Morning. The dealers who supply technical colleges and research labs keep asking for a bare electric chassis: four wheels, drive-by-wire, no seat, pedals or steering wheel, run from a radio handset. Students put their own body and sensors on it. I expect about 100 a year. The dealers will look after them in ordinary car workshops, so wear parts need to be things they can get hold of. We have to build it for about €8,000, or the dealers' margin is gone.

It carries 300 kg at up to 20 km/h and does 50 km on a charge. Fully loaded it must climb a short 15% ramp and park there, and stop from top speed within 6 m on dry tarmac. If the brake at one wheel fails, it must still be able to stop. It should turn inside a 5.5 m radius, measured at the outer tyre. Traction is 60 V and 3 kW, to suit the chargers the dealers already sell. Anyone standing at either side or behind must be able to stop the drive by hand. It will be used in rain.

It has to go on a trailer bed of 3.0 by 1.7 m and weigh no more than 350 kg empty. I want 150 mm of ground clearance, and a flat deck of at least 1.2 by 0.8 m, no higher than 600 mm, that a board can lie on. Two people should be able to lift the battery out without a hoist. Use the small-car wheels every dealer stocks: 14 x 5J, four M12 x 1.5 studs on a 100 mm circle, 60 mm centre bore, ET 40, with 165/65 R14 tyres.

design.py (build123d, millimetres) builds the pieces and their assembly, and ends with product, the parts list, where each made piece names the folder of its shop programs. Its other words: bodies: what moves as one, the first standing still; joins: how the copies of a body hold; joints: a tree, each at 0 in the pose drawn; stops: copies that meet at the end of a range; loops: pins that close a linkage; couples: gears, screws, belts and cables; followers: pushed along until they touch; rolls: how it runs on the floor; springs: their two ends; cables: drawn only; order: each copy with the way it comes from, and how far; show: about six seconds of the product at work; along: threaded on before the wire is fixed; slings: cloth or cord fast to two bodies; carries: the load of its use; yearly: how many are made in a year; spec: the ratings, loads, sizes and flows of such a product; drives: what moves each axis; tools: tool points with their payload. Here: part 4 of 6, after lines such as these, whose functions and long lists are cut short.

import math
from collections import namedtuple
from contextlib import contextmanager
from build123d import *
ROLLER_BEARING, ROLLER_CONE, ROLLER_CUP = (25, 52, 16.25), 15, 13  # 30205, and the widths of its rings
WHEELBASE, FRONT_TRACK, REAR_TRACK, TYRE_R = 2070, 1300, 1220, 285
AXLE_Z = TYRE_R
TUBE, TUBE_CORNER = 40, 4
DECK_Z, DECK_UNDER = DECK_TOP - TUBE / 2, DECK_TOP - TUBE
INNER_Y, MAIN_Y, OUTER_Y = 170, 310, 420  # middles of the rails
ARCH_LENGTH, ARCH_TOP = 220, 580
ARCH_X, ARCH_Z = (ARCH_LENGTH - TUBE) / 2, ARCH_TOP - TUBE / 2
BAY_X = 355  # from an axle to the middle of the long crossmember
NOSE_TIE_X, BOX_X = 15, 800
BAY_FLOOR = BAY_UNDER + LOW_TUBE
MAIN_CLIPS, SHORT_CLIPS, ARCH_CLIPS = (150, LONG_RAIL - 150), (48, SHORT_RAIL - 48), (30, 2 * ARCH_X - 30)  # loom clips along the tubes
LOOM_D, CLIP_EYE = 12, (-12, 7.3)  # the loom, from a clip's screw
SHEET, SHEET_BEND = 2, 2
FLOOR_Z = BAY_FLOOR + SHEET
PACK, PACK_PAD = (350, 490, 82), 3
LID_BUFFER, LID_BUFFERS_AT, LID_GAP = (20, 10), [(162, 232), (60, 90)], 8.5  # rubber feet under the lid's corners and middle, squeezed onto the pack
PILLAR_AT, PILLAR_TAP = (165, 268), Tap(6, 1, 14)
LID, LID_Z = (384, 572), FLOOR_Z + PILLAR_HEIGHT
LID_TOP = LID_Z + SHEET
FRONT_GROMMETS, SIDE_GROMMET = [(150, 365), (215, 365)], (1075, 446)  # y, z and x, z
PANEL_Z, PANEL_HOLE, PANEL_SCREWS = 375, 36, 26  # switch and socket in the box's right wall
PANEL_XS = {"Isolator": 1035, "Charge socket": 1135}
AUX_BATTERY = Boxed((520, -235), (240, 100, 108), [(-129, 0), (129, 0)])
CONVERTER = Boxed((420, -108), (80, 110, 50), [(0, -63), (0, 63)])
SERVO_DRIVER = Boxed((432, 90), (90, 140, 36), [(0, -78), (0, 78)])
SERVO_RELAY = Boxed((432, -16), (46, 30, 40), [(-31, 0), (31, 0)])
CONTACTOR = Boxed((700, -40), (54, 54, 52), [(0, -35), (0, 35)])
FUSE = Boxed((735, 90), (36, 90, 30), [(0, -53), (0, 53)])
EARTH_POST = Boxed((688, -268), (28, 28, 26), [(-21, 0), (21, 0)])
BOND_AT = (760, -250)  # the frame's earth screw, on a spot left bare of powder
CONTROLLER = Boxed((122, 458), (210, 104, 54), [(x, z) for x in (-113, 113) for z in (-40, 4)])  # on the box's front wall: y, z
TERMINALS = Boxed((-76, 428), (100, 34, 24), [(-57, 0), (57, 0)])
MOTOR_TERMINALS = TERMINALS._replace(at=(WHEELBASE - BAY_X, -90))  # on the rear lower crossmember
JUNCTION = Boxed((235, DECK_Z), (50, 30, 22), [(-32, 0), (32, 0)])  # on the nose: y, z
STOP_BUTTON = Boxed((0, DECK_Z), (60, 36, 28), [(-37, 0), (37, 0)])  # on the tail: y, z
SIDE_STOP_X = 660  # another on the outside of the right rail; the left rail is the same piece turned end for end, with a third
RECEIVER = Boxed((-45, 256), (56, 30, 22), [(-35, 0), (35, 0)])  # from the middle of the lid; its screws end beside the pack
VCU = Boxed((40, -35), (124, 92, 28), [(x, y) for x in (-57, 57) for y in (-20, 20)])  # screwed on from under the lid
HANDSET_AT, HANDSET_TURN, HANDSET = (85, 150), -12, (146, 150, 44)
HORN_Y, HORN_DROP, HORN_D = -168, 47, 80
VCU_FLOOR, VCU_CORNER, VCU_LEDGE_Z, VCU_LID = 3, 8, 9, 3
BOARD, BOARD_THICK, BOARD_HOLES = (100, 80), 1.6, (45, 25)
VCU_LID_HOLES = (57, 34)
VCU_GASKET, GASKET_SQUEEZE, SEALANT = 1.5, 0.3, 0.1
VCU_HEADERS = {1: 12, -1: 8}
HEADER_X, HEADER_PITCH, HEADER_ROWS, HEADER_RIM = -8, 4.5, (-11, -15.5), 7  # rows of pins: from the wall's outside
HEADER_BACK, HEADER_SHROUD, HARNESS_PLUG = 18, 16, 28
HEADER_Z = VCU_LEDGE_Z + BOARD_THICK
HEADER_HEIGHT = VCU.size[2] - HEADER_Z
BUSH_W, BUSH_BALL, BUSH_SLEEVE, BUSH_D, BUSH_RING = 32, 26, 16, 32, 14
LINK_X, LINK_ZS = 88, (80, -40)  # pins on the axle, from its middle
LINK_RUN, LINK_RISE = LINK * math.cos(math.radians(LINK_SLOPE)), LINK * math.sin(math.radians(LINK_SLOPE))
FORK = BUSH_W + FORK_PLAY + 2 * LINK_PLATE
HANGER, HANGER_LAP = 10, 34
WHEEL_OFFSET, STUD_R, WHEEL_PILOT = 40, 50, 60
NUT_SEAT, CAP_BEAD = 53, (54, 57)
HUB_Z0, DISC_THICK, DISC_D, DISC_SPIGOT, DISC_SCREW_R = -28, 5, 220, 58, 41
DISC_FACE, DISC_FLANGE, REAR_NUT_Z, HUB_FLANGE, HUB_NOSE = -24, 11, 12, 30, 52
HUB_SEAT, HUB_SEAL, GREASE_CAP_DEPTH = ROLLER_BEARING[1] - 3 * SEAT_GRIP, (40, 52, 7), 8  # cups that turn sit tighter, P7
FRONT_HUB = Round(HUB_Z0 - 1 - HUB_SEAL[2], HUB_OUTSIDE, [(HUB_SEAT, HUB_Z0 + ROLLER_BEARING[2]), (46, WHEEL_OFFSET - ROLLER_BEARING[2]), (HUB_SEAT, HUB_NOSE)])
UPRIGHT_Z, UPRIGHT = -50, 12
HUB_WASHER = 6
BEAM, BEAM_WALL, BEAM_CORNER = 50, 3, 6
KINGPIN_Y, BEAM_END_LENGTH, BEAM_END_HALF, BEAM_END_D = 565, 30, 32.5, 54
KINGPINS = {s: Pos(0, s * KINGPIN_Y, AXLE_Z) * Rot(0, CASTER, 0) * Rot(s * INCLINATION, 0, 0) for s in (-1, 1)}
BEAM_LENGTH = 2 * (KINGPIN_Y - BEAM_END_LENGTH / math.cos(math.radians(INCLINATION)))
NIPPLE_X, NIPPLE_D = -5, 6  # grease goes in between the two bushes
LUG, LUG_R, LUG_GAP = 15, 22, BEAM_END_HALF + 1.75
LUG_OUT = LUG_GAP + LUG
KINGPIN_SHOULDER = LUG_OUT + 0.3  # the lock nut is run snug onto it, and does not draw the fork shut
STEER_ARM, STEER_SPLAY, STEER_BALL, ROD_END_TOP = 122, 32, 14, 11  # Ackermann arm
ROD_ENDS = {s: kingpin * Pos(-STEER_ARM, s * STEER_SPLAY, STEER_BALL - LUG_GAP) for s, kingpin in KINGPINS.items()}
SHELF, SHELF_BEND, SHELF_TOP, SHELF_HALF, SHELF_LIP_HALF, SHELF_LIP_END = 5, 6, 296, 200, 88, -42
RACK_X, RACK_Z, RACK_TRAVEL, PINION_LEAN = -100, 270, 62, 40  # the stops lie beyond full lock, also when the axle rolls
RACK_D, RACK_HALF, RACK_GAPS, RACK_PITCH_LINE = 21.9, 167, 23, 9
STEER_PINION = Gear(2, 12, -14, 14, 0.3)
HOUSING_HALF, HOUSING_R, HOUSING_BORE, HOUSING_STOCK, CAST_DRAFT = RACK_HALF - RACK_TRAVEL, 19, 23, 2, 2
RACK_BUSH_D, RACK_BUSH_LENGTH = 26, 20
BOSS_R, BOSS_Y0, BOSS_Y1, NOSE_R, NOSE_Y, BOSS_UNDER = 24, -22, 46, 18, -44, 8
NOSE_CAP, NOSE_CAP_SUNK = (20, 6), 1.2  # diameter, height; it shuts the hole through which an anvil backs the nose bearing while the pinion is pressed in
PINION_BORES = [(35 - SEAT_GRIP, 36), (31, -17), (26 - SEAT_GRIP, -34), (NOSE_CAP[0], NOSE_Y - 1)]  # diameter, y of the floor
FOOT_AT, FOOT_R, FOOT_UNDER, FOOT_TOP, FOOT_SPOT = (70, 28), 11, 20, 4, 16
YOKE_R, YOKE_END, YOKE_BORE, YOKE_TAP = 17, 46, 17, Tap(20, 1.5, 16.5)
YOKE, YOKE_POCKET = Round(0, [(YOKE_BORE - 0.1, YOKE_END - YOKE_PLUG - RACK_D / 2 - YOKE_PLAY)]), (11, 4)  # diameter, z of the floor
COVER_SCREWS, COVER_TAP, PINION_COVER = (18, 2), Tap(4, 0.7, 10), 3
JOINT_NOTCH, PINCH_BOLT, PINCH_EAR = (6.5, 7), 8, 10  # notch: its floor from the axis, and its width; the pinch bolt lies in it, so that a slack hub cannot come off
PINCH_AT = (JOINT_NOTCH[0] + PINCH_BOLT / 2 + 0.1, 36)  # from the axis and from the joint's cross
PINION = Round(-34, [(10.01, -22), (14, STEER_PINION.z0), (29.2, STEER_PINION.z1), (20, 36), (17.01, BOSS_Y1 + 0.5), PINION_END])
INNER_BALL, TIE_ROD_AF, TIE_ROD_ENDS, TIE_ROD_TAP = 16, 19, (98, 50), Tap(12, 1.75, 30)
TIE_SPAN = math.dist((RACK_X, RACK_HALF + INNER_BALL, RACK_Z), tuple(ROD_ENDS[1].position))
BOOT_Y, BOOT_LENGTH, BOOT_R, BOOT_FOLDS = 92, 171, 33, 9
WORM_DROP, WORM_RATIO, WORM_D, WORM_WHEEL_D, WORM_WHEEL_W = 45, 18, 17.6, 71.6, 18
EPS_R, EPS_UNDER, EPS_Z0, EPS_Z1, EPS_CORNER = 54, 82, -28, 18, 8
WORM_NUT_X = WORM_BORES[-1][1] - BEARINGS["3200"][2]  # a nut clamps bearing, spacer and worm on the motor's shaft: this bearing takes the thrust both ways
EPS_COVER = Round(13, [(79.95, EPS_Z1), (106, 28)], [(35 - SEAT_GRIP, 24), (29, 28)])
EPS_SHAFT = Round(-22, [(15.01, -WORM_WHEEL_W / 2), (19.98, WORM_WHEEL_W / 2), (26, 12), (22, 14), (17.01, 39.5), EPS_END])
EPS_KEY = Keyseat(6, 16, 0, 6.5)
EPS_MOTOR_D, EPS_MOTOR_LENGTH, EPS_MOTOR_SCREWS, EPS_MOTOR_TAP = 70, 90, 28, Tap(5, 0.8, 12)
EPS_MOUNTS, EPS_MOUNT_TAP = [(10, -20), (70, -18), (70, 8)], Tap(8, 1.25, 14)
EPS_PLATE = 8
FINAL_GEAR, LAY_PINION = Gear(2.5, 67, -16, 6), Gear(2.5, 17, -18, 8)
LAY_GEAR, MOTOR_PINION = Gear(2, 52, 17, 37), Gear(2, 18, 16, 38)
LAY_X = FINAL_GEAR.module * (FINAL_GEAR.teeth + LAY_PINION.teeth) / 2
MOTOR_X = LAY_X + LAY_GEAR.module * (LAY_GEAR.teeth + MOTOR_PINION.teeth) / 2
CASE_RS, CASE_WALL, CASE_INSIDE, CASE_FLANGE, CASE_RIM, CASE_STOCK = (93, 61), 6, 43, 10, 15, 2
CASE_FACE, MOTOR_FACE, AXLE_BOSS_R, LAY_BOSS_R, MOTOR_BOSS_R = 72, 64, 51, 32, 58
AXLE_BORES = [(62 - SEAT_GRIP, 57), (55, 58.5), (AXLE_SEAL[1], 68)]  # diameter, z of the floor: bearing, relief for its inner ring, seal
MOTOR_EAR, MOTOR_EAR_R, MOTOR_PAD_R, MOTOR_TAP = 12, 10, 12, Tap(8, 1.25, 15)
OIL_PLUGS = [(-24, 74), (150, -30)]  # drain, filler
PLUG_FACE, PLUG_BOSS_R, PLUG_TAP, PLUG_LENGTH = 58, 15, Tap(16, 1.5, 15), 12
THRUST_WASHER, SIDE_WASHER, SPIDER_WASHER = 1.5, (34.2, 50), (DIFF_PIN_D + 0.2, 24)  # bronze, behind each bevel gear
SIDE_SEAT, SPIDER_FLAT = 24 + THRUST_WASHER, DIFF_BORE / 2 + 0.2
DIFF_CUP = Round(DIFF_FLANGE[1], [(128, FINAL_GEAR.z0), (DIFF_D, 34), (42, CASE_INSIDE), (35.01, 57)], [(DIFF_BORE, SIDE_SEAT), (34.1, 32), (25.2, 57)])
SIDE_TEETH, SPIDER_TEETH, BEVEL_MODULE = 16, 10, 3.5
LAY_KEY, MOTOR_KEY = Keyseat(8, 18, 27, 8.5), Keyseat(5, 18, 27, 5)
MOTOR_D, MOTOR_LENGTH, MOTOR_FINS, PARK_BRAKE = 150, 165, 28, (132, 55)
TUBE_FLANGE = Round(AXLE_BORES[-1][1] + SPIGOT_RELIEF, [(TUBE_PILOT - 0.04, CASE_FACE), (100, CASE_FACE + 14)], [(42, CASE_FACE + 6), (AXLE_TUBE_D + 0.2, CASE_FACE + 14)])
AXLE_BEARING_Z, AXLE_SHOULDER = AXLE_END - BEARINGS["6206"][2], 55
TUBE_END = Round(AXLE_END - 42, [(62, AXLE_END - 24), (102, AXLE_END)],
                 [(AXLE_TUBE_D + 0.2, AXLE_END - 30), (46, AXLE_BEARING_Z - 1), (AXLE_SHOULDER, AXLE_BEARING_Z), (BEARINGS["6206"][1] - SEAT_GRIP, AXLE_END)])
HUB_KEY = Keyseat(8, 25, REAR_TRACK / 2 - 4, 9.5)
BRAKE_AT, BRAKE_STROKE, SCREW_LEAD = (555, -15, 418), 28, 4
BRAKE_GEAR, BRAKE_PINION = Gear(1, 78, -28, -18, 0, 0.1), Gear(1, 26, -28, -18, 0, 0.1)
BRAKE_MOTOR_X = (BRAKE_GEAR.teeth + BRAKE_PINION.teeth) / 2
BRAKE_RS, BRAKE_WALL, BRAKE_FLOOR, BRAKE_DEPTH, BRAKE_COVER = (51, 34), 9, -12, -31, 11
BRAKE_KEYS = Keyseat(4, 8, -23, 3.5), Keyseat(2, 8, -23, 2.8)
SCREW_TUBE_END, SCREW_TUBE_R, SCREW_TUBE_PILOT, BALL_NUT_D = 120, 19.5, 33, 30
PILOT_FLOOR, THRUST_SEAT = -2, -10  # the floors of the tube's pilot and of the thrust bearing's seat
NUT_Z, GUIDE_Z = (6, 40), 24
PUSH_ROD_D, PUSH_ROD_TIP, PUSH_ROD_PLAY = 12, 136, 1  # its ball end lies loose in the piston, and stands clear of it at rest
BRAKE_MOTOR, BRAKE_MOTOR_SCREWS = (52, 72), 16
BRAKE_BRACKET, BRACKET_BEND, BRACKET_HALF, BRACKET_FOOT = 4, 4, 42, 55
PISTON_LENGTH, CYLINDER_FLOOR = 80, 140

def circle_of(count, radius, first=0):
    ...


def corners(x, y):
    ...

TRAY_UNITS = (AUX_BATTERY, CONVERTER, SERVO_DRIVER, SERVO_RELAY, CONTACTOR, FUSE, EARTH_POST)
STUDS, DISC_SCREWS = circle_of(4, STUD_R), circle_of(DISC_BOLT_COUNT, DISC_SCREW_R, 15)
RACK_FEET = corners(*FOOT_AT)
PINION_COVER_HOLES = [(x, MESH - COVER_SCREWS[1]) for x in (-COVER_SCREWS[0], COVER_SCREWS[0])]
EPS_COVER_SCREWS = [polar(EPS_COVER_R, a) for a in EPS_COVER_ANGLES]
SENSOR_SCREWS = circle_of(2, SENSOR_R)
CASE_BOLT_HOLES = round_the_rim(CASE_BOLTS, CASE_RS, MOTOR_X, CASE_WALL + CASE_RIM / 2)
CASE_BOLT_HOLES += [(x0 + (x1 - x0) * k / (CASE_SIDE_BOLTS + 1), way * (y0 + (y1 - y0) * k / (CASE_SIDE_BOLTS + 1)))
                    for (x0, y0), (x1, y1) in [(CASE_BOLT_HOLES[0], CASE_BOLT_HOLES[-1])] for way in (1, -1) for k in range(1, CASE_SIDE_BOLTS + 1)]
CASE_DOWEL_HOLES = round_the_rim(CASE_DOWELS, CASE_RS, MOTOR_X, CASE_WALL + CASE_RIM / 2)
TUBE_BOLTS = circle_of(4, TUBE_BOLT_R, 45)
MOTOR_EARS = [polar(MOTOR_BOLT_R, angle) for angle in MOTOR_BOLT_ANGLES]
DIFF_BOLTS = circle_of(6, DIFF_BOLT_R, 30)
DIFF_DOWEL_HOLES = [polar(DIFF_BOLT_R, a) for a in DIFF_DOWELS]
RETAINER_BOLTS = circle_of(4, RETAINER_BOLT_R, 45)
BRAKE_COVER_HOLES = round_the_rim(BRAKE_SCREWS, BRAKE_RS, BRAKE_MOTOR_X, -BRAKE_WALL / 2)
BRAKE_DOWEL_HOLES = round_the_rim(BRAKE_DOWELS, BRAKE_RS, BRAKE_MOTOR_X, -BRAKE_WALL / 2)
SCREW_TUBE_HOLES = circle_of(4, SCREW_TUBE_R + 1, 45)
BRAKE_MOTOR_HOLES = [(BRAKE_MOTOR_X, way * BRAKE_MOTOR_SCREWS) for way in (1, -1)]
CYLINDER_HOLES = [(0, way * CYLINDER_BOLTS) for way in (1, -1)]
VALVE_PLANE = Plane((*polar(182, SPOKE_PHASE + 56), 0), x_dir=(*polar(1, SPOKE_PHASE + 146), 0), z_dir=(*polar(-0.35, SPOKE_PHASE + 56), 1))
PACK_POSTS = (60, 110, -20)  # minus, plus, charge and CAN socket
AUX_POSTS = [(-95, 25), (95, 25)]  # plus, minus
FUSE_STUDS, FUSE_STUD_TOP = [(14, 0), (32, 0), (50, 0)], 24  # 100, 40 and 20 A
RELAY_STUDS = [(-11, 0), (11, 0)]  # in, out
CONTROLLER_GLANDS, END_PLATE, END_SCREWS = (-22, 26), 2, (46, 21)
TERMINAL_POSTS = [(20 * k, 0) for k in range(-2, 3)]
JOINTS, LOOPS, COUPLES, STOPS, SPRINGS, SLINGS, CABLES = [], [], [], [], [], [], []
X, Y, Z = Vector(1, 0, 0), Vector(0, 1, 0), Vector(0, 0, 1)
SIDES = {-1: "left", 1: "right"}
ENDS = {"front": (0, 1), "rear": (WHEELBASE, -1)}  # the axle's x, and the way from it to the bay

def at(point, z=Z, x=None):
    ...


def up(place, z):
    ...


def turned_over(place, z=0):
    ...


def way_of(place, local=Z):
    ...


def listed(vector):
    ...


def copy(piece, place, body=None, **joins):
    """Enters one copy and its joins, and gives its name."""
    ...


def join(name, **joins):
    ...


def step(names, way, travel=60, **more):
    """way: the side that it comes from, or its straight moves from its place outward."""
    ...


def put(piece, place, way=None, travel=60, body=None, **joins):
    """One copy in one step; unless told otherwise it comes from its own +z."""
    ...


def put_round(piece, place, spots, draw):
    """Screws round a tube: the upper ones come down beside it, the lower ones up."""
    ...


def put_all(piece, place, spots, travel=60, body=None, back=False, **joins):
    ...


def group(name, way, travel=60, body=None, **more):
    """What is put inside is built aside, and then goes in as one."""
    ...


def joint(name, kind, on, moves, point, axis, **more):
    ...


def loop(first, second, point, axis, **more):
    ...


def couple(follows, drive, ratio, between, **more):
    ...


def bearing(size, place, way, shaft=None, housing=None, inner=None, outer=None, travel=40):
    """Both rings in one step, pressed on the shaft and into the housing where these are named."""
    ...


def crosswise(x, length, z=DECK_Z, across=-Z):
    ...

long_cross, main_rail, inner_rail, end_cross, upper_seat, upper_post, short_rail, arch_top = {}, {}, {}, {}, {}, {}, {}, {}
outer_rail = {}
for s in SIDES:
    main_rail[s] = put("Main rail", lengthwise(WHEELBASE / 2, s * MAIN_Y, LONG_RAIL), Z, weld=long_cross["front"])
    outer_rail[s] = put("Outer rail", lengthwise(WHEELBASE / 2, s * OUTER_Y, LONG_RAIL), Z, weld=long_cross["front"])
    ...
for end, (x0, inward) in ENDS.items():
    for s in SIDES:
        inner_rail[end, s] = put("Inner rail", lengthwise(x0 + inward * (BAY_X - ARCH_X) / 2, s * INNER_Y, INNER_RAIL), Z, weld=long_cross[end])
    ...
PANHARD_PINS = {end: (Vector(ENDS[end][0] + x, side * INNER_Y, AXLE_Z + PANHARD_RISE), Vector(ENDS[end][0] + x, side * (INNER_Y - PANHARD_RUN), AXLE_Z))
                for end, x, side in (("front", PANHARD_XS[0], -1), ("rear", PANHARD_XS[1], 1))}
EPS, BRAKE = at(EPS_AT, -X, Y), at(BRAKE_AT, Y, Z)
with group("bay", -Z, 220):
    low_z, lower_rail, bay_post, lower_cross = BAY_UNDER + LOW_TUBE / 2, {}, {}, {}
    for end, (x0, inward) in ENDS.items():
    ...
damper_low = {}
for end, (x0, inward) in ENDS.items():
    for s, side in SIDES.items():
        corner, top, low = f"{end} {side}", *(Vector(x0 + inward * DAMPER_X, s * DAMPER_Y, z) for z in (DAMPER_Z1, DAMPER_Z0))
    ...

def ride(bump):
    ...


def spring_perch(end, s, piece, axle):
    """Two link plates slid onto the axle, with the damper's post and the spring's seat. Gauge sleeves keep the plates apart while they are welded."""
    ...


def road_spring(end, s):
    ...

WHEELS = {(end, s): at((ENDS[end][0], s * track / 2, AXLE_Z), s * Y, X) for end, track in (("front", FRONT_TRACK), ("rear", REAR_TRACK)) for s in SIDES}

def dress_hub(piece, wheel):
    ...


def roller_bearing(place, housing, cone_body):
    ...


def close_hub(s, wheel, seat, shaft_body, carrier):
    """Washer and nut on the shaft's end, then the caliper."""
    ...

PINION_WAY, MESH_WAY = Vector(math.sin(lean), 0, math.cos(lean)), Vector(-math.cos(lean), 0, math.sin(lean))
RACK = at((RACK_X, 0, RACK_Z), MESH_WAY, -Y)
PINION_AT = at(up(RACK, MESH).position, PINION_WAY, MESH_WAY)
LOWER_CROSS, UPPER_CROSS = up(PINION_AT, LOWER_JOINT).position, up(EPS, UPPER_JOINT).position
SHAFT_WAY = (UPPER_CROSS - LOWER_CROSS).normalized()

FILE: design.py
with group("front axle", -Z, 320, "front axle"):
    beam = put("Front beam", crosswise(0, BEAM_LENGTH, AXLE_Z, X))
    for s in SIDES:
        spring_perch("front", s, "Beam link plate", beam)
    beam_end = {s: put("Beam end", KINGPINS[s] * at((0, 0, 0), s * Z, s * Y), s * Y, weld=beam) for s in SIDES}
    put("Rack shelf", up(RACK, -FOOT_UNDER), -X, weld=beam)
    put("Front Panhard post", at((BEAM / 2, PANHARD_PINS["front"][1].Y, AXLE_Z), X), weld=beam)
    for s in SIDES:
        for way in (Z, -Z):
            put("Kingpin bush", KINGPINS[s] * at(way * BEAM_END_HALF, -way), way_of(KINGPINS[s], way), press=beam_end[s])
        put("Grease nipple", KINGPINS[s] * at((BEAM_END_D / 2, s * NIPPLE_X, 0), X), travel=30)

    with group("steering rack", MESH_WAY, 120):
        rack_housing = put("Rack housing", RACK)
        for s in SIDES:
            put("Rack bush", at((RACK_X, s * (HOUSING_HALF - RACK_BUSH_LENGTH), RACK_Z), s * Y), press=rack_housing)
        nose_ring = bearing("3000", up(PINION_AT, PINION.start), PINION_WAY, housing=rack_housing, inner="pinion", travel=100)[0]
        rack = put("Rack", at(RACK.position, Y, MESH_WAY), travel=300, body="rack")
        with group("pinion", PINION_WAY, 100, "pinion"):
            pinion = put("Steering pinion", PINION_AT, press=nose_ring)
            bearing("6003", up(PINION_AT, PINION_BORES[0][1]), PINION_WAY, pinion, rack_housing, outer="front axle", travel=60)
        put("Nose cap", up(PINION_AT, NOSE_Y + NOSE_CAP_SUNK), -PINION_WAY, 30, press=rack_housing)
        boss_face = at(up(PINION_AT, BOSS_Y1).position, PINION_WAY, -Y)
        put("Pinion cover", boss_face)
        put_all("Cap screw M4x10", up(boss_face, PINION_COVER), PINION_COVER_HOLES)
        put("Rack yoke", turned_over(RACK, -RACK_D / 2))
        put("Yoke spring", turned_over(RACK, -RACK_D / 2 - YOKE_POCKET[1]))
        put("Screw plug M20", turned_over(RACK, -YOKE_END))
        for s, side in SIDES.items():
            inner, outer = Vector(RACK_X, s * (RACK_HALF + INNER_BALL), RACK_Z), ROD_ENDS[s].position
            way, tie, knuckle = (outer - inner).normalized(), f"{side} tie rod", f"{side} knuckle"
            along = at(inner, way)
            inner_socket, _ = step([copy("Inner joint socket", at((RACK_X, s * RACK_HALF, RACK_Z), s * Y), "rack"), copy("Inner joint stud", along, tie)], s * Y)
            neck, cuff = Vector(RACK_X, s * (BOOT_Y + 7), RACK_Z), up(along, BOOT_Y + BOOT_LENGTH - RACK_HALF - INNER_BALL - 4).position
            boot_at = up(at(neck, cuff - neck), -7)
            boot, _ = step([copy("Rack boot", boot_at, clamp=rack_housing), copy("Boot clip", up(boot_at, 3))], way_of(boot_at), 220)
            SLINGS.append([boot, "front axle", tie])
            put("Jam nut M12", up(along, TIE_ROD_ENDS[0] - 6), body=tie)
            put("Tie rod", up(along, TIE_ROD_ENDS[0]), body=tie)
            with group(f"{side} rod end", way, body=tie):
                bolt_way = way_of(ROD_ENDS[s])
                step([copy("Rod end housing", at(outer, bolt_way - way * way.dot(bolt_way), -way)), copy("Rod end ball", ROD_ENDS[s], knuckle)], Z)
                put("Jam nut M12", up(along, TIE_SPAN - TIE_ROD_ENDS[1]), -way)
            joint(f"{side} inner joint", "ball", "rack", tie, inner, way)
            loop(tie, knuckle, outer, Z, type="ball")
            STOPS.append({"joint": "rack", "at": -s * RACK_TRAVEL, "between": [inner_socket, rack_housing]})
    put_all("Cap screw M8x40", up(RACK, FOOT_TOP), RACK_FEET)
    put_all("Lock nut M8", turned_over(RACK, -FOOT_UNDER - SHELF), RACK_FEET, 30)

    for s, side in SIDES.items():
        wheel, knuckle, turning, pivot = WHEELS["front", s], f"{side} knuckle", f"front {side} wheel", KINGPINS[s]
        with group(knuckle, way_of(pivot, s * Y), 120, knuckle):
            upright = put("Upright", up(wheel, UPRIGHT_Z))
            put("Spindle", wheel, weld=upright)
            upper_lug = put("Upper lug", up(pivot, LUG_GAP) * Rot(0, 0, 90 - 90 * s), -s * Y, weld=upright)
            put("Steering arm" if s < 0 else "Right steering arm", up(pivot, -LUG_OUT), -s * Y, weld=upright)
        put("Kingpin", turned_over(pivot), way_of(pivot), 140, knuckle, press=upper_lug)
        put("Hub washer", up(turned_over(pivot), KINGPIN_SHOULDER), body=knuckle)
        put("Lock nut M16", up(turned_over(pivot), KINGPIN_SHOULDER + HUB_WASHER), body=knuckle)
        put("Bolt M12x60", up(ROD_ENDS[s], ROD_END_TOP), travel=70, body=knuckle)
        put("Lock nut M12", turned_over(ROD_ENDS[s], -STEER_BALL - LUG), body=knuckle)
        with group(f"front {side} hub", s * Y, 110, turning):
            wheel_hub = dress_hub("Front hub", wheel)
            roller_bearing(up(wheel, HUB_Z0), wheel_hub, knuckle)
            put("Hub seal", turned_over(wheel, FRONT_HUB.start + HUB_SEAL[2]), press=wheel_hub)
            put("Hub spacer", up(wheel, HUB_Z0 + ROLLER_CONE), travel=80, body=knuckle)
            roller_bearing(turned_over(wheel, WHEEL_OFFSET), wheel_hub, knuckle)
        close_hub(s, wheel, WHEEL_OFFSET, knuckle, knuckle)
        put("Grease cap", up(wheel, HUB_NOSE), body=turning, press=wheel_hub)
        joint(f"{side} kingpin", "hinge", "front axle", knuckle, pivot.position, way_of(pivot))
        joint(turning, "hinge", knuckle, turning, wheel.position, Y)
        road_spring("front", s)

    lower_hub, upper_hub = at(LOWER_CROSS, -PINION_WAY, MESH_WAY), at(UPPER_CROSS, X, Z)
    column = step([copy("Joint hub", lower_hub, "pinion"), copy("Joint cross", at(LOWER_CROSS, PINION_WAY, Y), "lower cross"),
                   copy("Slip shaft", at(LOWER_CROSS, SHAFT_WAY, Y), "slip shaft"), copy("Shaft sleeve", at(UPPER_CROSS, -SHAFT_WAY, Y), "shaft sleeve"),
                   copy("Joint cross", at(UPPER_CROSS, X, Y), "upper cross"), copy("Joint hub", upper_hub, "steering shaft")], PINION_WAY)
    PINCH = at((PINCH_AT[0], PINCH_EAR, PINCH_AT[1]), Y)
    put("Cap screw M8x20", lower_hub * PINCH, travel=30, body="pinion")

# ---- Rear axle with the transaxle
AXLE = at((WHEELBASE, 0, AXLE_Z), Y, -X)
LAY, MOTOR_AXIS, PLAIN_HALF = AXLE * Pos(LAY_X, 0), AXLE * Pos(MOTOR_X, 0), turned_over(AXLE)
MOTOR, pinion_turn = up(MOTOR_AXIS, MOTOR_FACE), Rot(0, 0, 180 / MOTOR_PINION.teeth)
OUTWARD = {s: at(AXLE.position, s * Y, X) for s in SIDES}
side_gear = {}
with group("rear axle", -Z, 340, "rear axle"):
    motor_half = put("Motor case half", AXLE)
    with group("lay shaft", -Y, 90, "lay shaft"):
        lay_shaft = put("Lay shaft", LAY)
        put("Key 8x7x18", up(LAY, LAY_KEY.z), -X, 20)
        lay_gear = put("Lay gear", LAY, press=lay_shaft)
        put("Lay spacer", LAY)
        bearing("6204", up(LAY, CASE_INSIDE), Y, lay_shaft, motor_half, outer="rear axle")
        near_rings = bearing("6204", up(turned_over(LAY), CASE_INSIDE), -Y, lay_shaft, outer="rear axle")[1:]
    # The final gear comes down beside the lay shaft's upper bearing, and moves into mesh under it.
    with group("differential", [-Y * 18, X * 10, -Y * 120], body="differential"):
        cup = put("Differential cup", AXLE)
        put("Side gear washer", up(OUTWARD[1], SIDE_SEAT - THRUST_WASHER), -Y, 80)
        side_gear[1] = put("Side gear", OUTWARD[1], -Y, 80, "rear right wheel")
        step([copy("Spider washer", up(at(AXLE.position, way * X), SPIDER_FLAT - THRUST_WASHER)) for way in (1, -1)], -Y, 70)
        spiders = step([copy("Spider gear", at(AXLE.position, way * X, Y) * Rot(0, 0, 180 / SPIDER_TEETH), f"spider {k}") for k, way in ((1, 1), (2, -1))], -Y, 70)
        put("Cross pin", at(AXLE.position, X), travel=100)
        side_gear[-1] = put("Side gear", OUTWARD[-1], body="rear left wheel")
        put("Side gear washer", up(OUTWARD[-1], SIDE_SEAT - THRUST_WASHER))
        put_all("Dowel 6x16", up(AXLE, DIFF_CUP.start - 8), DIFF_DOWEL_HOLES, back=True, press=cup)
        diff_cover = put("Differential cover", AXLE, -Y)
        final_gear = put("Final gear", AXLE, travel=90)
        put_all("Cap screw M8x40", up(AXLE, FINAL_GEAR.z1), DIFF_BOLTS, 100)
        bearing("6007", up(AXLE, CASE_INSIDE), Y, cup, motor_half, outer="rear axle")
        near_rings += bearing("6007", up(PLAIN_HALF, CASE_INSIDE), -Y, diff_cover, outer="rear axle")[1:]
    put_all("Dowel 6x16", up(AXLE, -8), CASE_DOWEL_HOLES, back=True, press=motor_half)
    plain_half = put("Plain case half", PLAIN_HALF, travel=80, press=near_rings)  # on liquid gasket
    put_all("Cap screw M8x20", up(PLAIN_HALF, CASE_FLANGE), CASE_BOLT_HOLES, 90)
    with group("traction motor", Y, 80):  # on liquid gasket; its pinion passes the spigot's bore
        motor = [copy("Motor housing", MOTOR), copy("Motor stator", MOTOR), copy("Motor rotor", MOTOR * pinion_turn, "motor rotor"), copy("Hall sensor board", up(MOTOR, MOTOR_LENGTH - 19.6)),
                 *[copy("Motor bearing", up(MOTOR, z)) for z in (4, MOTOR_LENGTH - 18)],
                 copy("Parking brake", up(MOTOR, MOTOR_LENGTH)), copy("Parking brake disc", up(MOTOR, MOTOR_LENGTH + 0.3), "motor rotor")]
        step(motor, Y, 80)
        put("Key 5x5x18", up(MOTOR_AXIS, MOTOR_KEY.z) * pinion_turn, [way_of(MOTOR_AXIS * pinion_turn, X) * 8, -Y * 60], body="motor rotor")
        motor_pinion = put("Motor pinion", MOTOR_AXIS * pinion_turn, -Y, body="motor rotor")
        put("Washer M6 large", turned_over(MOTOR_AXIS, MOTOR_PINION.z0), body="motor rotor")
        put("Cap screw M6x16", turned_over(MOTOR_AXIS, MOTOR_PINION.z0 - 1.6), body="motor rotor")
    put_all("Cap screw M8x25", up(MOTOR, MOTOR_EAR), MOTOR_EARS, 220)
    for piece, spot in zip(("Drain plug", "Breather plug"), OIL_PLUGS):  # the case takes 0.7 l of gear oil
        put(piece, PLAIN_HALF * Pos(*spot, PLUG_FACE))
    for s, side in SIDES.items():
        out, wheel, turning = OUTWARD[s], WHEELS["rear", s], f"rear {side} wheel"
        put("Shaft seal", turned_over(out, AXLE_BORES[-1][1] - 2) * Rot(180, 0, 0) * Pos(0, 0, -7), s * Y, press=motor_half if s > 0 else plain_half)
        with group(f"{side} axle tube", s * Y):
            axle_tube = put("Axle tube", out)
            spring_perch("rear", s, "Tube link plate", axle_tube)
            put("Tube flange", out, -s * Y, weld=axle_tube)
            tube_end = put("Tube end", out, weld=axle_tube)
            if s < 0:
                put("Rear Panhard post", at((WHEELBASE, PANHARD_PINS["rear"][1].Y, AXLE_Z), X, Z), weld=axle_tube)
        put_round("Cap screw M8x25", up(out, TUBE_FLANGE.outside[-1][1]), TUBE_BOLTS, 30)
        with group(f"{side} half shaft", s * Y, 560, turning):
            half_shaft = put("Half shaft", out)
            bearing("6206", up(out, AXLE_BEARING_Z), s * Y, half_shaft, tube_end, outer="rear axle", travel=140)
            put("Axle spacer", up(wheel, UPRIGHT_Z), travel=130, press=half_shaft)
        put("Bearing retainer", up(wheel, UPRIGHT_Z), travel=130)
        put_round("Cap screw M8x35", turned_over(out, TUBE_END.outside[0][1]), RETAINER_BOLTS, 40)
        put("Key 8x7x25", up(out, HUB_KEY.z), X, 20, turning)
        with group(f"rear {side} hub", s * Y, 110, turning):
            dress_hub("Rear hub", wheel)
        close_hub(s, wheel, REAR_NUT_Z, turning, "rear axle")
        road_spring("rear", s)
joint("drive", "hinge", "rear axle", "differential", AXLE.position, Y)
joint("lay shaft", "hinge", "rear axle", "lay shaft", LAY.position, Y)
joint("motor rotor", "hinge", "rear axle", "motor rotor", up(MOTOR, MOTOR_LENGTH / 2).position, Y)
couple("lay shaft", "drive", -FINAL_GEAR.teeth / LAY_PINION.teeth, [lay_shaft, final_gear])
couple("motor rotor", "lay shaft", -LAY_GEAR.teeth / MOTOR_PINION.teeth, [motor_pinion, lay_gear])
for s, side in SIDES.items():
    joint(f"rear {side} wheel", "hinge", "differential", f"rear {side} wheel", up(OUTWARD[s], CASE_INSIDE).position, Y)
for k, way in ((1, 1), (2, -1)):
    joint(f"spider {k}", "hinge", "differential", f"spider {k}", AXLE.position + X * (way * 28), way * X)
    couple(f"spider {k}", "rear left wheel", SIDE_TEETH / SPIDER_TEETH, [spiders[k - 1], side_gear[-1]])
couple("rear right wheel", "spider 1", -SPIDER_TEETH / SIDE_TEETH, [side_gear[1], spiders[0]])


# ---- Four links and a Panhard rod guide each axle, in bump and in roll. Each bush is a ball joint; its seals are not drawn
def fit_link(name, piece, end, on_frame, on_axle, axis, way, travel):
    along = at(on_frame, axis, on_axle - on_frame)
    with group(name, way, travel, name):
        tube = put(piece, along)
        eyes = [put("Link eye", at(pin, axis), weld=tube) for pin in (on_frame, on_axle)]
        for pin, eye, body in zip((on_frame, on_axle), eyes, ("frame", f"{end} axle")):
            step([copy("Bush ring", at(pin, axis), press=eye), copy("Bush ball", at(pin, axis), body)], axis, 40)


for end, (x0, inward) in ENDS.items():
    axle = f"{end} axle"
    for s, side in SIDES.items():
        put("Bolt M12x50", at(damper_low[end, s] - Y * (s * BUSH_W / 2), -s * Y), body=axle)
        for level, z in zip(("upper", "lower"), LINK_ZS):
            name, on_axle = f"{end} {side} {level} link", Vector(x0 + inward * LINK_X, s * MAIN_Y, AXLE_Z + z)
            on_frame = on_axle + Vector(inward * LINK_RUN, 0, LINK_RISE)
            fit_link(name, "Link tube", end, on_frame, on_axle, Y, -Z, 220)
            for pin, body in ((on_frame, "frame"), (on_axle, axle)):
                put("Bolt M12x60", at(pin + Y * (s * FORK / 2), s * Y), travel=70, body=body)
                put("Lock nut M12", at(pin - Y * (s * FORK / 2), -s * Y), travel=25, body=body)
            joint(name, "ball", "frame", name, on_frame, Y)
            if (s, level) == (-1, "lower"):
                joint(axle, "ball", name, axle, on_axle, Y)
            else:
                loop(name, axle, on_axle, Y, type="ball")
    on_frame, on_axle = PANHARD_PINS[end]
    name, head = f"{end} Panhard rod", HANGER if end == "front" else 0
    fit_link(name, "Panhard tube", end, on_frame, on_axle, X, -Z, 160)
    put("Bolt M12x60", at(on_frame + X * (BUSH_W / 2 + head), X), travel=70)
    put("Lock nut M12", at(on_frame - X * (BUSH_W / 2 + HANGER - head), -X), travel=25)
    put("Bolt M12x50", at(on_axle + X * (BUSH_W / 2), X), body=axle)
    joint(name, "ball", "frame", name, on_frame, X)
    loop(name, axle, on_axle, X, type="ball")

# ---- Steering drive
EPS_MOTOR, EPS_OUT = at((EPS * Pos(EPS_R, WORM_DROP, 0)).position, Y, -Z), EPS * Rot(0, 0, -90)
with group("steering drive", [X * 30, -Z * 260]):
    worm_housing = put("Worm housing", EPS)
    with group("steering motor", Y, 130):
        steering_motor = step([copy("Steering motor", EPS_MOTOR), copy("Steering armature", EPS_MOTOR, "steering rotor")], Y)
        worm = put("Worm", up(EPS_MOTOR, -EPS_R), -Y, 90, "steering rotor")  # on a flat
        put("Worm spacer", up(EPS_MOTOR, -EPS_R), -Y, body="steering rotor")
    put_all("Cap screw M5x100", up(EPS_MOTOR, EPS_MOTOR_LENGTH), circle_of(2, EPS_MOTOR_SCREWS), 110)
    bearing("3200", up(EPS_MOTOR, WORM_NUT_X - EPS_R), -Y, housing=worm_housing, inner="steering rotor")
    put("Lock nut M8", turned_over(EPS_MOTOR, WORM_NUT_X - EPS_R), body="steering rotor")
    put("Worm sleeve", up(EPS_MOTOR, -EPS_R), -Y)
    with group("steering shaft", -X, 70, "steering shaft"):
        steering_shaft = put("Steering shaft", EPS_OUT)
        put("Key 6x6x16", up(EPS_OUT, EPS_KEY.z), Z, 20)
        worm_wheel = put("Worm wheel", EPS_OUT, X)
        put("Wheel collar", EPS_OUT, X)
        bearing("6002", up(EPS, EPS_SHAFT.start), X, steering_shaft, worm_housing, outer="frame")
        front_ring = bearing("6003", up(EPS, 14), -X, steering_shaft, outer="frame", travel=70)[1]
    put("Worm cover", EPS, travel=80, press=front_ring)
    cover_face = up(EPS, EPS_COVER.outside[-1][1])
    put_all("Cap screw M5x20", cover_face, EPS_COVER_SCREWS)
    step([copy("Angle sensor", cover_face), copy("Angle sensor ring", up(cover_face, 1), "steering shaft", glue=steering_shaft)], -X)
    put_all("Cap screw M4x10", up(cover_face, 4), SENSOR_SCREWS)
step([copy("Cap screw M8x20", at((EPS * Pos(-EPS_R - EPS_PLATE, y, z)).position, -Y)) for y, z in EPS_MOUNTS], -Y, 30)
put("Cap screw M8x20", upper_hub * PINCH, travel=30, body="steering shaft")
join(column[0], clamp=pinion)
join(column[-1], clamp=steering_shaft)
RACK_RATIO = math.radians(STEER_PINION.module * STEER_PINION.teeth / 2)  # mm a degree
STEERING_RANGE = 280
joint("steering", "hinge", "frame", "steering shaft", EPS.position, X, range=[-STEERING_RANGE, STEERING_RANGE], after=ride(0))
joint("steering rotor", "hinge", "frame", "steering rotor", EPS_MOTOR.position, Y)
joint("upper joint pin", "hinge", "steering shaft", "upper cross", UPPER_CROSS, Z)
joint("sleeve pin", "hinge", "upper cross", "shaft sleeve", UPPER_CROSS, Y)
joint("shaft slip", "slide", "shaft sleeve", "slip shaft", (UPPER_CROSS + LOWER_CROSS) / 2, SHAFT_WAY)
joint("slip shaft pin", "hinge", "slip shaft", "lower cross", LOWER_CROSS, Y)
joint("pinion", "hinge", "front axle", "pinion", PINION_AT.position, PINION_WAY)
joint("rack", "slide", "front axle", "rack", RACK.position, Y, range=[-RACK_TRAVEL, RACK_TRAVEL])
for way in (1, -1):
    loop("lower cross", "pinion", LOWER_CROSS + MESH_WAY * (way * 14.5), MESH_WAY)
couple("steering rotor", "steering", WORM_RATIO, [worm, worm_wheel], unit=True)
couple("rack", "pinion", RACK_RATIO, [rack, pinion])

# ---- Brake actuator and master cylinder. At switch-on the drive finds its home by running the guide screw back to the end of its slot.
BRAKE_MOTOR_AT, brake_turn = BRAKE * Pos(BRAKE_MOTOR_X, 0), Rot(0, 0, 180 / BRAKE_PINION.teeth)
with group("brake actuator", [-Y * 30, Z * 200]):
    brake_housing = put("Brake gear housing", BRAKE)
    brake_motor = step([copy("Brake motor", BRAKE_MOTOR_AT), copy("Brake armature", BRAKE_MOTOR_AT * brake_turn, "brake rotor")], Y)
    thrust_ring = bearing("3001", up(BRAKE, THRUST_SEAT), Y, housing=brake_housing, inner="ball screw")[0]
    put("Screw tube", BRAKE)
    with group("ball screw", Y, 170, "ball screw"):
        ball_screw, ball_nut = step([copy("Ball screw", BRAKE, press=thrust_ring), copy("Ball nut", BRAKE, "push rod")], Y)
        push_rod = put("Push rod", BRAKE, body="push rod")
    put("Circlip 12", turned_over(BRAKE, THRUST_SEAT), body="ball screw", snap=ball_screw)
    put("Cap screw M5x5", at((BRAKE * Pos(-14, 0, GUIDE_Z)).position, -Z), travel=30, body="push rod")
    put_all("Cap screw M4x18", turned_over(BRAKE, BRAKE_FLOOR), SCREW_TUBE_HOLES + BRAKE_MOTOR_HOLES)
    put("Key 4x4x8", up(BRAKE, BRAKE_KEYS[0].z), [Z * 6, -Y * 40], body="ball screw")
    put("Key 2x2x8", up(BRAKE_MOTOR_AT, BRAKE_KEYS[1].z) * brake_turn, [Z * 4, -Y * 40], body="brake rotor")
    brake_gear = put("Brake gear", BRAKE, -Y, body="ball screw", glue=ball_screw)  # keyed, and set with retaining compound
    brake_pinion = put("Brake pinion", BRAKE_MOTOR_AT * brake_turn, -Y, body="brake rotor", glue=brake_motor[1])
    put_all("Dowel 4x12", up(BRAKE, BRAKE_DEPTH - 6), BRAKE_DOWEL_HOLES, back=True, press=brake_housing)
    end_ring = bearing("608", up(BRAKE, BRAKE_DEPTH - 7), -Y, ball_screw, inner="ball screw")[1]
    put("Brake gear cover", up(BRAKE, BRAKE_DEPTH), -Y, press=end_ring)
    put_all("Cap screw M4x18", turned_over(BRAKE, BRAKE_DEPTH - BRAKE_COVER), BRAKE_COVER_HOLES)
CYLINDER = up(BRAKE, SCREW_TUBE_END + BRAKE_BRACKET)
cylinder, piston, return_spring = copy("Master cylinder", CYLINDER), copy("Cylinder piston", CYLINDER, "cylinder piston"), copy("Return spring", up(CYLINDER, PISTON_LENGTH))
step([cylinder, piston, return_spring, copy("Reservoir", CYLINDER), copy("Reservoir cap", at((CYLINDER * Pos(66, 0, 130)).position))], [Y * 22, Z * 200])
put_all("Cap screw M8x25", up(CYLINDER, 10), CYLINDER_HOLES, 30)
joint("brake", "slide", "frame", "push rod", up(BRAKE, GUIDE_Z).position, Y, range=[0, BRAKE_STROKE])
joint("cylinder piston", "slide", "frame", "cylinder piston", up(CYLINDER, PISTON_LENGTH / 2).position, Y, range=[0, BRAKE_STROKE - PUSH_ROD_PLAY])
FOLLOWERS = [{"joint": "cylinder piston", "between": [piston, push_rod], "toward": -1}]
STOPS.append({"joint": "cylinder piston", "at": 0, "between": [piston, cylinder]})
SPRINGS.append({"copy": return_spring, "from": ["cylinder piston", listed(up(CYLINDER, PISTON_LENGTH).position)], "to": ["frame", listed(up(CYLINDER, CYLINDER_FLOOR).position)]})
joint("ball screw", "hinge", "frame", "ball screw", BRAKE.position, Y)
joint("brake rotor", "hinge", "frame", "brake rotor", BRAKE_MOTOR_AT.position, Y)
couple("ball screw", "brake", -360 / SCREW_LEAD, [ball_screw, ball_nut], unit=True)
couple("brake rotor", "ball screw", -BRAKE_GEAR.teeth / BRAKE_PINION.teeth, [brake_pinion, brake_gear])


# ---- Electrics
def screw_down(piece, unit, place, way=None, travel=200):
    put(piece, place, way, travel)
    step([copy("Sheet screw", place * Pos(x, y, 2)) for x, y in unit.feet], [way_of(place) * 14, Z * travel])


def screw_to_tube(piece, tube, place, way, spots=((0, 0),), foot=2):
    step([copy("Rivet nut M4", place * Pos(x, y), crimp=tube) for x, y in spots], way, 25)
    put(piece, place, way, 40)
    step([copy("Button screw M4x14", place * Pos(x, y, foot)) for x, y in spots], way, 25)


def on_front_wall(y, z):
    return at((BOX_X, y, z), -X, -Y)


for piece, unit in zip(("Auxiliary battery", "Converter", "Servo driver", "Servo relay", "Contactor", "Main fuse", "Earth post"), TRAY_UNITS):
    screw_down(piece, unit, Pos(*unit.at, FLOOR_Z))
FUSE_BLOCK = Pos(*AUX_BATTERY.at, FLOOR_Z + AUX_BATTERY.size[2]) * Pos(*AUX_POSTS[0])
put("Fuse block", FUSE_BLOCK, travel=100, clamp="Auxiliary battery-1")
put("Sheet screw", Pos(*BOND_AT, FLOOR_Z), travel=200)
for y, z in FRONT_GROMMETS:
    put("Grommet", on_front_wall(y, z) * Pos(0, 0, -SHEET), travel=20)
put("Grommet", at((SIDE_GROMMET[0], SHEET - MAIN_Y, SIDE_GROMMET[1]), -Y), travel=40)
screw_down("Motor controller", CONTROLLER, on_front_wall(*CONTROLLER.at), Z)
screw_down("Terminal block", TERMINALS, on_front_wall(*TERMINALS.at), [-X * 10, Z * 150])
screw_to_tube("Terminal block", lower_cross["rear"], at((*MOTOR_TERMINALS.at, BAY_FLOOR), Z, -Y), [Z * 20, -X * 100, Z * 200], MOTOR_TERMINALS.feet)
screw_to_tube("Junction box", end_cross["front"], at((-ARCH_LENGTH / 2, *JUNCTION.at), -X, -Y), -X, JUNCTION.feet)
TAIL_STOP, SIDE_STOP = at((WHEELBASE + ARCH_LENGTH / 2, *STOP_BUTTON.at), X, -Y), at((SIDE_STOP_X, OUTER_Y + TUBE / 2, DECK_Z), Y, X)
LEFT_STOP = at((WHEELBASE - SIDE_STOP_X, -OUTER_Y - TUBE / 2, DECK_Z), -Y, -X)
for place, tube in ((TAIL_STOP, end_cross["rear"]), (SIDE_STOP, outer_rail[1]), (LEFT_STOP, outer_rail[-1])):
    screw_to_tube("Stop button", tube, place, way_of(place), STOP_BUTTON.feet)
for piece, x in PANEL_XS.items():
    put(piece, at((x, MAIN_Y, PANEL_Z), Y, X))
    put_all("Sheet screw", at((x, MAIN_Y + 2, PANEL_Z), Y, X), circle_of(2, PANEL_SCREWS), 20)
put("Battery pad", Pos(WHEELBASE / 2, 0, FLOOR_Z), travel=200, glue=box)
put("Traction battery", Pos(WHEELBASE / 2, 0, FLOOR_Z + PACK_PAD), travel=200)
ON_LID = Pos(WHEELBASE / 2, 0, LID_TOP)
VCU_AT = ON_LID * Pos(*VCU.at)
with group("lid", Z, 120):
    lid = put("Battery lid", Pos(WHEELBASE / 2, 0, LID_Z))
    put_all("Lid buffer", Pos(WHEELBASE / 2, 0, LID_Z), [spot for middle in LID_BUFFERS_AT for spot in corners(*middle)], back=True, glue=lid)
    controller_case = put("Controller case", VCU_AT)
    put_all("Button screw M4x10", turned_over(VCU_AT, -SHEET), VCU.feet, 30)
put_all("Button screw M6x12", ON_LID, corners(*PILLAR_AT), 30)
screw_down("Receiver", RECEIVER, ON_LID * Pos(*RECEIVER.at), travel=110)
HEADERS = {side: VCU_AT * Pos(HEADER_X, side * VCU.size[1] / 2, HEADER_Z) * Rot(0, 0, 90 - 90 * side) for side in VCU_HEADERS}
with group("controller board", Z):
    board = put("Controller board", up(VCU_AT, VCU_LEDGE_Z))
    for side, ways in VCU_HEADERS.items():  # bedded in sealant
        put(f"Header {ways}", HEADERS[side], solder=board, glue=controller_case)
put_all("Cap screw M3x6", up(VCU_AT, VCU_LEDGE_Z + BOARD_THICK), corners(*BOARD_HOLES), 40)
put("Controller gasket", up(VCU_AT, VCU.size[2]))
VCU_TOP = up(VCU_AT, VCU.size[2] + VCU_GASKET - GASKET_SQUEEZE)
put("Controller lid", VCU_TOP)
put_all("Button screw M3x10", up(VCU_TOP, VCU_LID), corners(*VCU_LID_HOLES), 30)
for side, ways in VCU_HEADERS.items():
    put(f"Harness plug {ways}", HEADERS[side], [Y * (side * 20), Z * 100])
HORN = at((-ARCH_LENGTH / 2, HORN_Y, DECK_Z), -X, -Y)
screw_to_tube("Horn", end_cross["front"], HORN, -X)
clipped = [(BAY_X + TUBE / 2 + x, DECK_Z, main_rail[-1]) for x in MAIN_CLIPS]
for end, (x0, inward) in ENDS.items():
    clipped += [(x0 + inward * (ARCH_LENGTH / 2 + x), DECK_Z, short_rail[end, -1]) for x in SHORT_CLIPS] + [(x0 + inward * (ARCH_CLIPS[0] - ARCH_X), ARCH_Z, arch_top[end, -1])]
CLIP_SPOTS = sorted((x, z) for x, z, _ in clipped)
for x, z, tube in sorted(clipped):
    screw_to_tube("Loom clip", tube, at((x, -MAIN_Y - TUBE / 2, z), -Y, X), -Y, foot=1.6)

# ---- Wheels, and the handset on top
tyres = {}

for (end, s), wheel in WHEELS.items():
    turning = f"{end} {SIDES[s]} wheel"
    rim, tyres[turning], _ = step([copy("Rim", wheel, turning), copy("Tyre", wheel, turning), copy("Valve", wheel * VALVE_PLANE.location, turning)], s * Y, 180)
    put_all("Wheel nut", up(wheel, NUT_SEAT), STUDS, body=turning)
    put("Centre cap", wheel, body=turning, snap=rim)
put("Handset", ON_LID * Pos(*HANDSET_AT) * Rot(0, 0, HANDSET_TURN), travel=140, rests=lid)


# ======================================================================== Wiring and brake hoses
# 60 V rail: traction battery, 150 A peak > isolator > 125 A fuse > contactor with precharge > terminal block > motor controller, in 16 mm2.
#   Motor controller, 180 A peak > three 25 mm2 phases > rear terminal block > the motor's orange leads; Hall sensors on a five-core lead.
#   Charging socket, 20 A > the pack's BMS.  15 A fuse > converter, 8 A.  This rail is insulated from the frame.
# 12 V rail: converter, 30 A > 40 A fuse > auxiliary battery; all returns meet on the earth post, which is bonded to the frame.
#   100 A fuse > servo relay, 120 A > servo driver, 60 A peak a channel, in 16 mm2 > steering motor, 55 A peak, with its angle sensor; brake motor, 30 A peak, with its encoder.
#   20 A fuse > the isolator's auxiliary contact > servo relay's coil, 0.3 A, and vehicle controller, 8.3 A, in 2.5 mm2: the isolator makes all three drives dead.
#   On the controller each branch has its own fuse: logic, 1 A; stop loop, 7 A > contactor coil, 0.8 A, and parking brake, 3.8 A; horn, 3 A for 1.5 A;
#   front and rear accessory plugs, 1 A each behind a self-resetting fuse.
# 5 V rail: the vehicle controller's step-down converter, 1 A, of which 0.2 A > processor, CAN transceiver and radio receiver.
# CAN, 500 kbit/s: vehicle controller > motor controller > servo driver.
# Stop buttons: their closed contacts, in series, feed the contactor coil and the parking brake, so that pressing one cuts the drive and brakes;
#   the steering stays powered, and the processor, which reads the loop, has the servo driver apply the wheel brakes.
# Brakes: each of the master cylinder's two outlets feeds the hoses of one axle through a double banjo.
# Lugs and banjos at the cables' ends, the boots over live posts and the cable ties are not drawn
Via = namedtuple("Via", "point way body", defaults=(None, "frame"))
RED, DARK, ORANGE, YELLOW, GREEN, BLUE = (f"{colour} rubber" for colour in ("#b5231c", "black", "#e8641c", "#c9b24a", "#1f9e6e", "#2457b0"))


def cable(d, finish, *route):
    """Where a point has no way of its own, the cable heads from the point before to the one after."""
    route = [p if isinstance(p, Via) else Via(p) for p in route]
    points = [Vector(p.point) for p in route]
    ways = [p.way or (points[k + 1] - points[k]).normalized() + (points[k] - points[k - 1]).normalized() for k, p in enumerate(route)]
    CABLES.append({"d": d, "finish": finish, "through": [[p.body, listed(point), listed(Vector(way).normalized())] for p, point, way in zip(route, points, ways)]})


def on_unit(unit, x, y, z):
    return Vector(unit.at[0] + x, unit.at[1] + y, FLOOR_Z + z)


def grommet(k, dy, dz):
    return Via((BOX_X, FRONT_GROMMETS[k][0] + dy, FRONT_GROMMETS[k][1] + dz), -X)


LEADS = {"supply": (1, 12), "coil": (1, -7), "CAN": (1, -13), "stop": (1, 3), "receiver": (1, -2),
         "front loom": (-1, 8), "rear loom": (-1, -4), "parking brake": (-1, -11)}  # side, place along the plug


def socket(name):
    """Where a lead leaves its plug on the vehicle controller, and the way out."""
    side, x = LEADS[name]
    return Via((HEADERS[side] * Pos(x, HARNESS_PLUG, HEADER_HEIGHT - 4 if name == "parking brake" else 6)).position, side * Y)


def clips(spots, way):
    return [Via((x, -MAIN_Y - TUBE / 2 - CLIP_EYE[1], z + CLIP_EYE[0]), way) for x, z in spots]


pack_minus, pack_plus, pack_socket = (Vector((WHEELBASE - PACK[0]) / 2 - 14, y, FLOOR_Z + PACK_PAD + 36) for y in PACK_POSTS)
posts = [(on_front_wall(*TERMINALS.at) * Pos(x, y, 20)).position for x, y in TERMINAL_POSTS]  # plus, minus, U, V, W
rear_posts = [Vector(MOTOR_TERMINALS.at[0], MOTOR_TERMINALS.at[1] - x, BAY_FLOOR + 20) for x, _ in TERMINAL_POSTS[1:4]]
low_gland, high_gland = ((on_front_wall(*CONTROLLER.at) * Pos(CONTROLLER.size[0] / 2 + 10, y, 32)).position for y in CONTROLLER_GLANDS)
fuse_out, small_fuse, fuse_in = (on_unit(FUSE, 0, y, FUSE.size[2] + 8) for y in (-30, 0, 30))
contactor_out, contactor_in = (on_unit(CONTACTOR, 0, y, CONTACTOR.size[2] + 10) for y in (-14, 14))
aux_minus = on_unit(AUX_BATTERY, *AUX_POSTS[1], AUX_BATTERY.size[2] + 8)
servo_fuse, converter_fuse, controller_fuse = ((FUSE_BLOCK * Pos(x, y, FUSE_STUD_TOP)).position for x, y in FUSE_STUDS)
earth, converter = on_unit(EARTH_POST, 0, 0, EARTH_POST.size[2] + 7), on_unit(CONVERTER, CONVERTER.size[0] / 2 + 8, 0, 18)
servo_front, servo_rear = (on_unit(SERVO_DRIVER, way * (SERVO_DRIVER.size[0] / 2 + 8), 0, 16) for way in (-1, 1))
isolator, charge = (Vector(x, MAIN_Y - 22, PANEL_Z) for x in PANEL_XS.values())
PANEL_R = (PANEL_HOLE - 1) / 2
relay_in, relay_out = (on_unit(SERVO_RELAY, x, y, SERVO_RELAY.size[2] + 8) for x, y in RELAY_STUDS)
relay_coil = on_unit(SERVO_RELAY, SERVO_RELAY.size[0] / 2 + 3, -8, 28)
tail_stop, side_stop, left_stop = ((place * Pos(0, STOP_BUTTON.size[1] / 2, 12)).position for place in (TAIL_STOP, SIDE_STOP, LEFT_STOP))

# ---- 60 V
cable(9, RED, Via(pack_plus, Y - X * 0.5), Via((832, 160, 350), Y), Via((832, 240, 345), Y), Via((884, 292, 342), X), Via((980, 290, 342), X), Via(isolator - Z * PANEL_R, X + Z * 0.4))
cable(9, RED, Via(isolator + Z * PANEL_R, Z * 0.4 - X), Via((980, 292, 406), -X), Via((884, 294, 406), -X), Via((836, 252, 380), -Y - Z * 0.5), grommet(1, 0, 0),
      Via((755, 178, 374), -Y - X * 0.6), Via(fuse_in, -Y - Z * 0.2))
cable(9, RED, Via(fuse_out, Z * 0.5 - Y), Via((716, 16, 390), -Y - X * 0.5 + Z * 0.4), Via(contactor_in, -Y - Z * 0.2))
cable(9, RED, Via(contactor_out, Z + X * 0.3), Via(posts[0], X))
cable(9, DARK, Via(pack_minus, Y), Via((838, 112, 384), Y - X * 0.1), grommet(0, -4, 0), Via((762, 104, 386), -Y), Via((752, 10, 394), -Y), Via(posts[1], X + Z * 0.6 - Y * 0.4))
for k, (post, finish) in enumerate(zip(posts, (RED, DARK, YELLOW, GREEN, BLUE))):
    gland = low_gland + X * (8 * k - 10) if k < 2 else high_gland + X * (7 * k - 21)
    cable(7, finish, Via(gland, -Y), Via(post, X * 1.2 - Y if k < 2 else X * 0.5 - Z))
for k in range(3):
    side = 13 * k
    cable(12, DARK, Via(posts[2 + k], -X - Y * 0.6), Via((728, -205 - side, 476), Z - Y), Via((815, -262 - side, 546), X - Y * 0.3), Via((930, -315 - side, 536), X - Y * 0.4 - Z * 0.2),
          Via((1030, -358 - side, 496), X - Z * 0.4), Via((1190, -360 - side, 462), X), Via((1300, -356 - side, 508), X + Z * 0.6 + Y * 0.2), Via((1360 + side, -310, 528), X + Y),
          Via((1470 + side, -235, 450), X + Y * 0.5 - Z * 0.8), Via((1620, -90 - side, 366), X), Via(rear_posts[k], X - Z * 0.2))
    cable(9, ORANGE, Via(rear_posts[k], Z - X * 0.1), Via((1756, -56 - side, 428 + side / 3), X + Y * 0.5 + Z * 0.4), Via((1822, 24, 436 + side), X + Y),
          Via((MOTOR * Pos(18 - 18 * k, 92, 66)).position, -Z, "rear axle"))
cable(6, RED, Via(charge - Y * 14, -Y - X), Via((1060, 254, 375), -X), Via((884, 252, 378), -X), Via((826, 190, 398), -Y), Via((822, 20, 392), -Y), Via(pack_socket, X))
cable(4, RED, Via(small_fuse, Z * 0.3 - X), Via((640, 10, 340), -X - Y), Via((560, -110, 342), -X - Y * 0.3), Via(converter + Y * 18, -X))
cable(4, DARK, Via(posts[1], -X - Z), Via((730, -110, 350), -X - Y * 0.4), Via((600, -124, 338), -X), Via(converter + Y * 6, -X))

# ---- 12 V
cable(6, RED, Via(converter - Y * 6, X), Via((492, -140, 390), Z), Via((478, -166, 448), Z - Y - X * 0.5), Via(converter_fuse, -X * 0.4 - Y - Z * 0.1))
cable(6, DARK, Via(converter - Y * 18, X), Via((600, -160, 340), X), Via((672, -205, 366), X * 0.4 - Y), Via(earth, -Y - Z * 0.2))
cable(8, DARK, Via(aux_minus, X), Via((672, -238, 420), X * 0.5 - Y * 0.4 - Z), Via(earth, -Z))
cable(8, RED, Via(servo_fuse, Y), Via((430, -100, 446), Y - Z * 0.5), Via(relay_in, Y * 0.5 - Z))
cable(8, RED, Via(relay_out, X + Z * 0.3), Via((510, 6, 366), Y + X * 0.6 - Z * 0.4), Via((516, 42, 350), Y - X * 0.4 - Z * 0.2), Via(servo_rear - Y * 26, -X))
cable(3, DARK, Via(relay_coil - Z * 3, X), Via((492, -60, 338), X * 0.4 - Y), Via((610, -98, 334), X - Y * 0.5), Via((684, -200, 352), -Y + Z * 0.3), Via(earth, -Y))
cable(8, DARK, Via(earth, Y + Z * 0.4), Via((650, -140, 352), Y - X * 0.4), Via((580, 0, 340), Y - X * 0.4), Via(servo_rear - Y * 12, -X))
cable(8, DARK, Via(servo_front - Y * 19, -X), Via((EPS_MOTOR * Pos(0, -42, 17)).position, -X))
cable(4, DARK, Via(servo_front + Y * 20, -X), Via((310, 90, 470), Z - X * 0.4), Via((232, 30, 526), -X - Y * 0.6), Via((cover_face * Pos(0, -36, 6)).position, -Z))
cable(6, DARK, Via(servo_rear + Y * 4, X), Via((600, 82, 375), X + Z), Via((622, 60, 440), Z), Via((BRAKE_MOTOR_AT * Pos(0, 30, BRAKE_MOTOR[1] - 7)).position, -X))
cable(5, DARK, Via(earth, X), Via((742, -254, 356), X - Z * 0.6), Via((*BOND_AT, FLOOR_Z + 3.5), X * 0.3 - Z))
supply, auxiliary = socket("supply").point, [isolator + Vector(way * 10.5, 6, 14) for way in (-1, 1)]
cable(3, RED, Via(supply + X * 3, Y), Via((1062, 100, 430), Y - X * 0.2), Via((1054, 270, 431), Y), Via((1048, 297, 420), Y * 0.2 - Z), Via(auxiliary[1], -Z))
cable(3, RED, Via(auxiliary[1], Z - Y * 0.5), Via((1020, 272, 412), -X), Via((884, 282, 412), -X), Via((826, 246, 392), -Y - Z * 0.5), grommet(1, 0, 8), Via((690, 150, 350), -X - Y),
      Via((600, 0, 334), -X - Y * 0.6), Via((500, -24, 345), Z * 0.3 - X), Via(relay_coil + Z * 3, -X))
to_isolator = [Via(auxiliary[0], Z), Via((1036, 297, 420), Z + X * 0.3 - Y * 0.2), Via((1048, 266, 431), -Y), Via((1040, 190, 430), -Y - X * 0.4)]
to_controller = [Via(supply - X * 3, Y), Via((1020, 92, 436), -X)]
for start, terminal, way, finish, k in ((to_isolator, controller_fuse, -X, RED, 0), (to_controller, earth, -Y, DARK, 1)):
    cable(3, finish, *start, Via((856, 110 - 4 * k, 430), -X + Y * 0.5 * k), Via((826, 140, 392), -Z), grommet(0, 6 - 4 * k, 8),
          Via((690, 110, 400), -X - Y), Via((655, -120, 440 - 60 * k), -Y), Via(terminal, way - Z * 0.3))

# ---- Signals
cable(4, DARK, socket("coil"), Via((1010, 78, 431), Y * 0.2 - X), Via((856, 124, 430), -X + Y * 0.5), Via((828, 152, 392), -Z), grommet(0, 8, 2), Via((680, 130, 345), -X - Y),
      Via((645, -10, 345), -Y), Via(on_unit(CONTACTOR, -34, 0, 18), X))
cable(4, GREEN, socket("CAN"), Via((1020, 66, 440), -X), Via((880, 30, 470), -X + Z), Via((820, -10, 522), -X), Via(high_gland + Z * 7, Y))
cable(4, GREEN, Via(low_gland - Z * 7, -Y), Via((730, -4, 410), -X + Y), Via((630, 92, 338), -X + Y * 0.2), Via((524, 98, 338), -X), Via(servo_rear + Y * 14, -X))
SERVICE_PLUGS = [at((733, -20, 496), Z, X), at((784, -186, 452), -Z, X)]  # on the motor controller's two leads for setting up and diagnosis
cable(3, DARK, Via(high_gland + Z * 6 - X * 7, -Y), Via((744, -12, 514), -X - Y * 0.4), Via(SERVICE_PLUGS[0].position, -Z))
cable(3, DARK, Via(low_gland - Z * 6 + X * 7, -Y), Via((788, -60, 400), -Y), Via((788, -150, 404), Z * 0.4 - Y), Via(SERVICE_PLUGS[1].position, Z))
step([copy("Service plug", place) for place in SERVICE_PLUGS], Z)
cable(3, DARK, socket("receiver"), Via((1030, 124, 430), Y - X), Via((ON_LID * Pos(RECEIVER.at[0], RECEIVER.at[1] - 21, 9)).position, Y))
cable(4, DARK, socket("stop"), Via((1040, 108, 434), Y * 0.6 - X), Via((852, 200, 431), Y * 0.4 - X), Via((824, 208, 396), -Z), grommet(1, -8, 0), Via((750, 290, 400), Y - X * 0.4 + Z * 0.4),
      Via((680, 410, 450), Y - X * 0.5), Via(side_stop - X * 10, Z))
cable(4, DARK, Via(side_stop + X * 10, -Z), Via((720, 430, 466), X), *[Via((x, OUTER_Y, DECK_UNDER - 3), X) for x in (800, 1660)],
      *[Via((WHEELBASE - BAY_X + 28, y, DECK_UNDER - 4), -Y) for y in (370, 230)], *[Via((x, INNER_Y - 10, DECK_UNDER - 3), X) for x in (1820, 2080)],
      Via((2160, 70, 468), X * 0.3 - Y), Via((2184, 14, 452), X * 0.5 - Y), Via(tail_stop, Z))
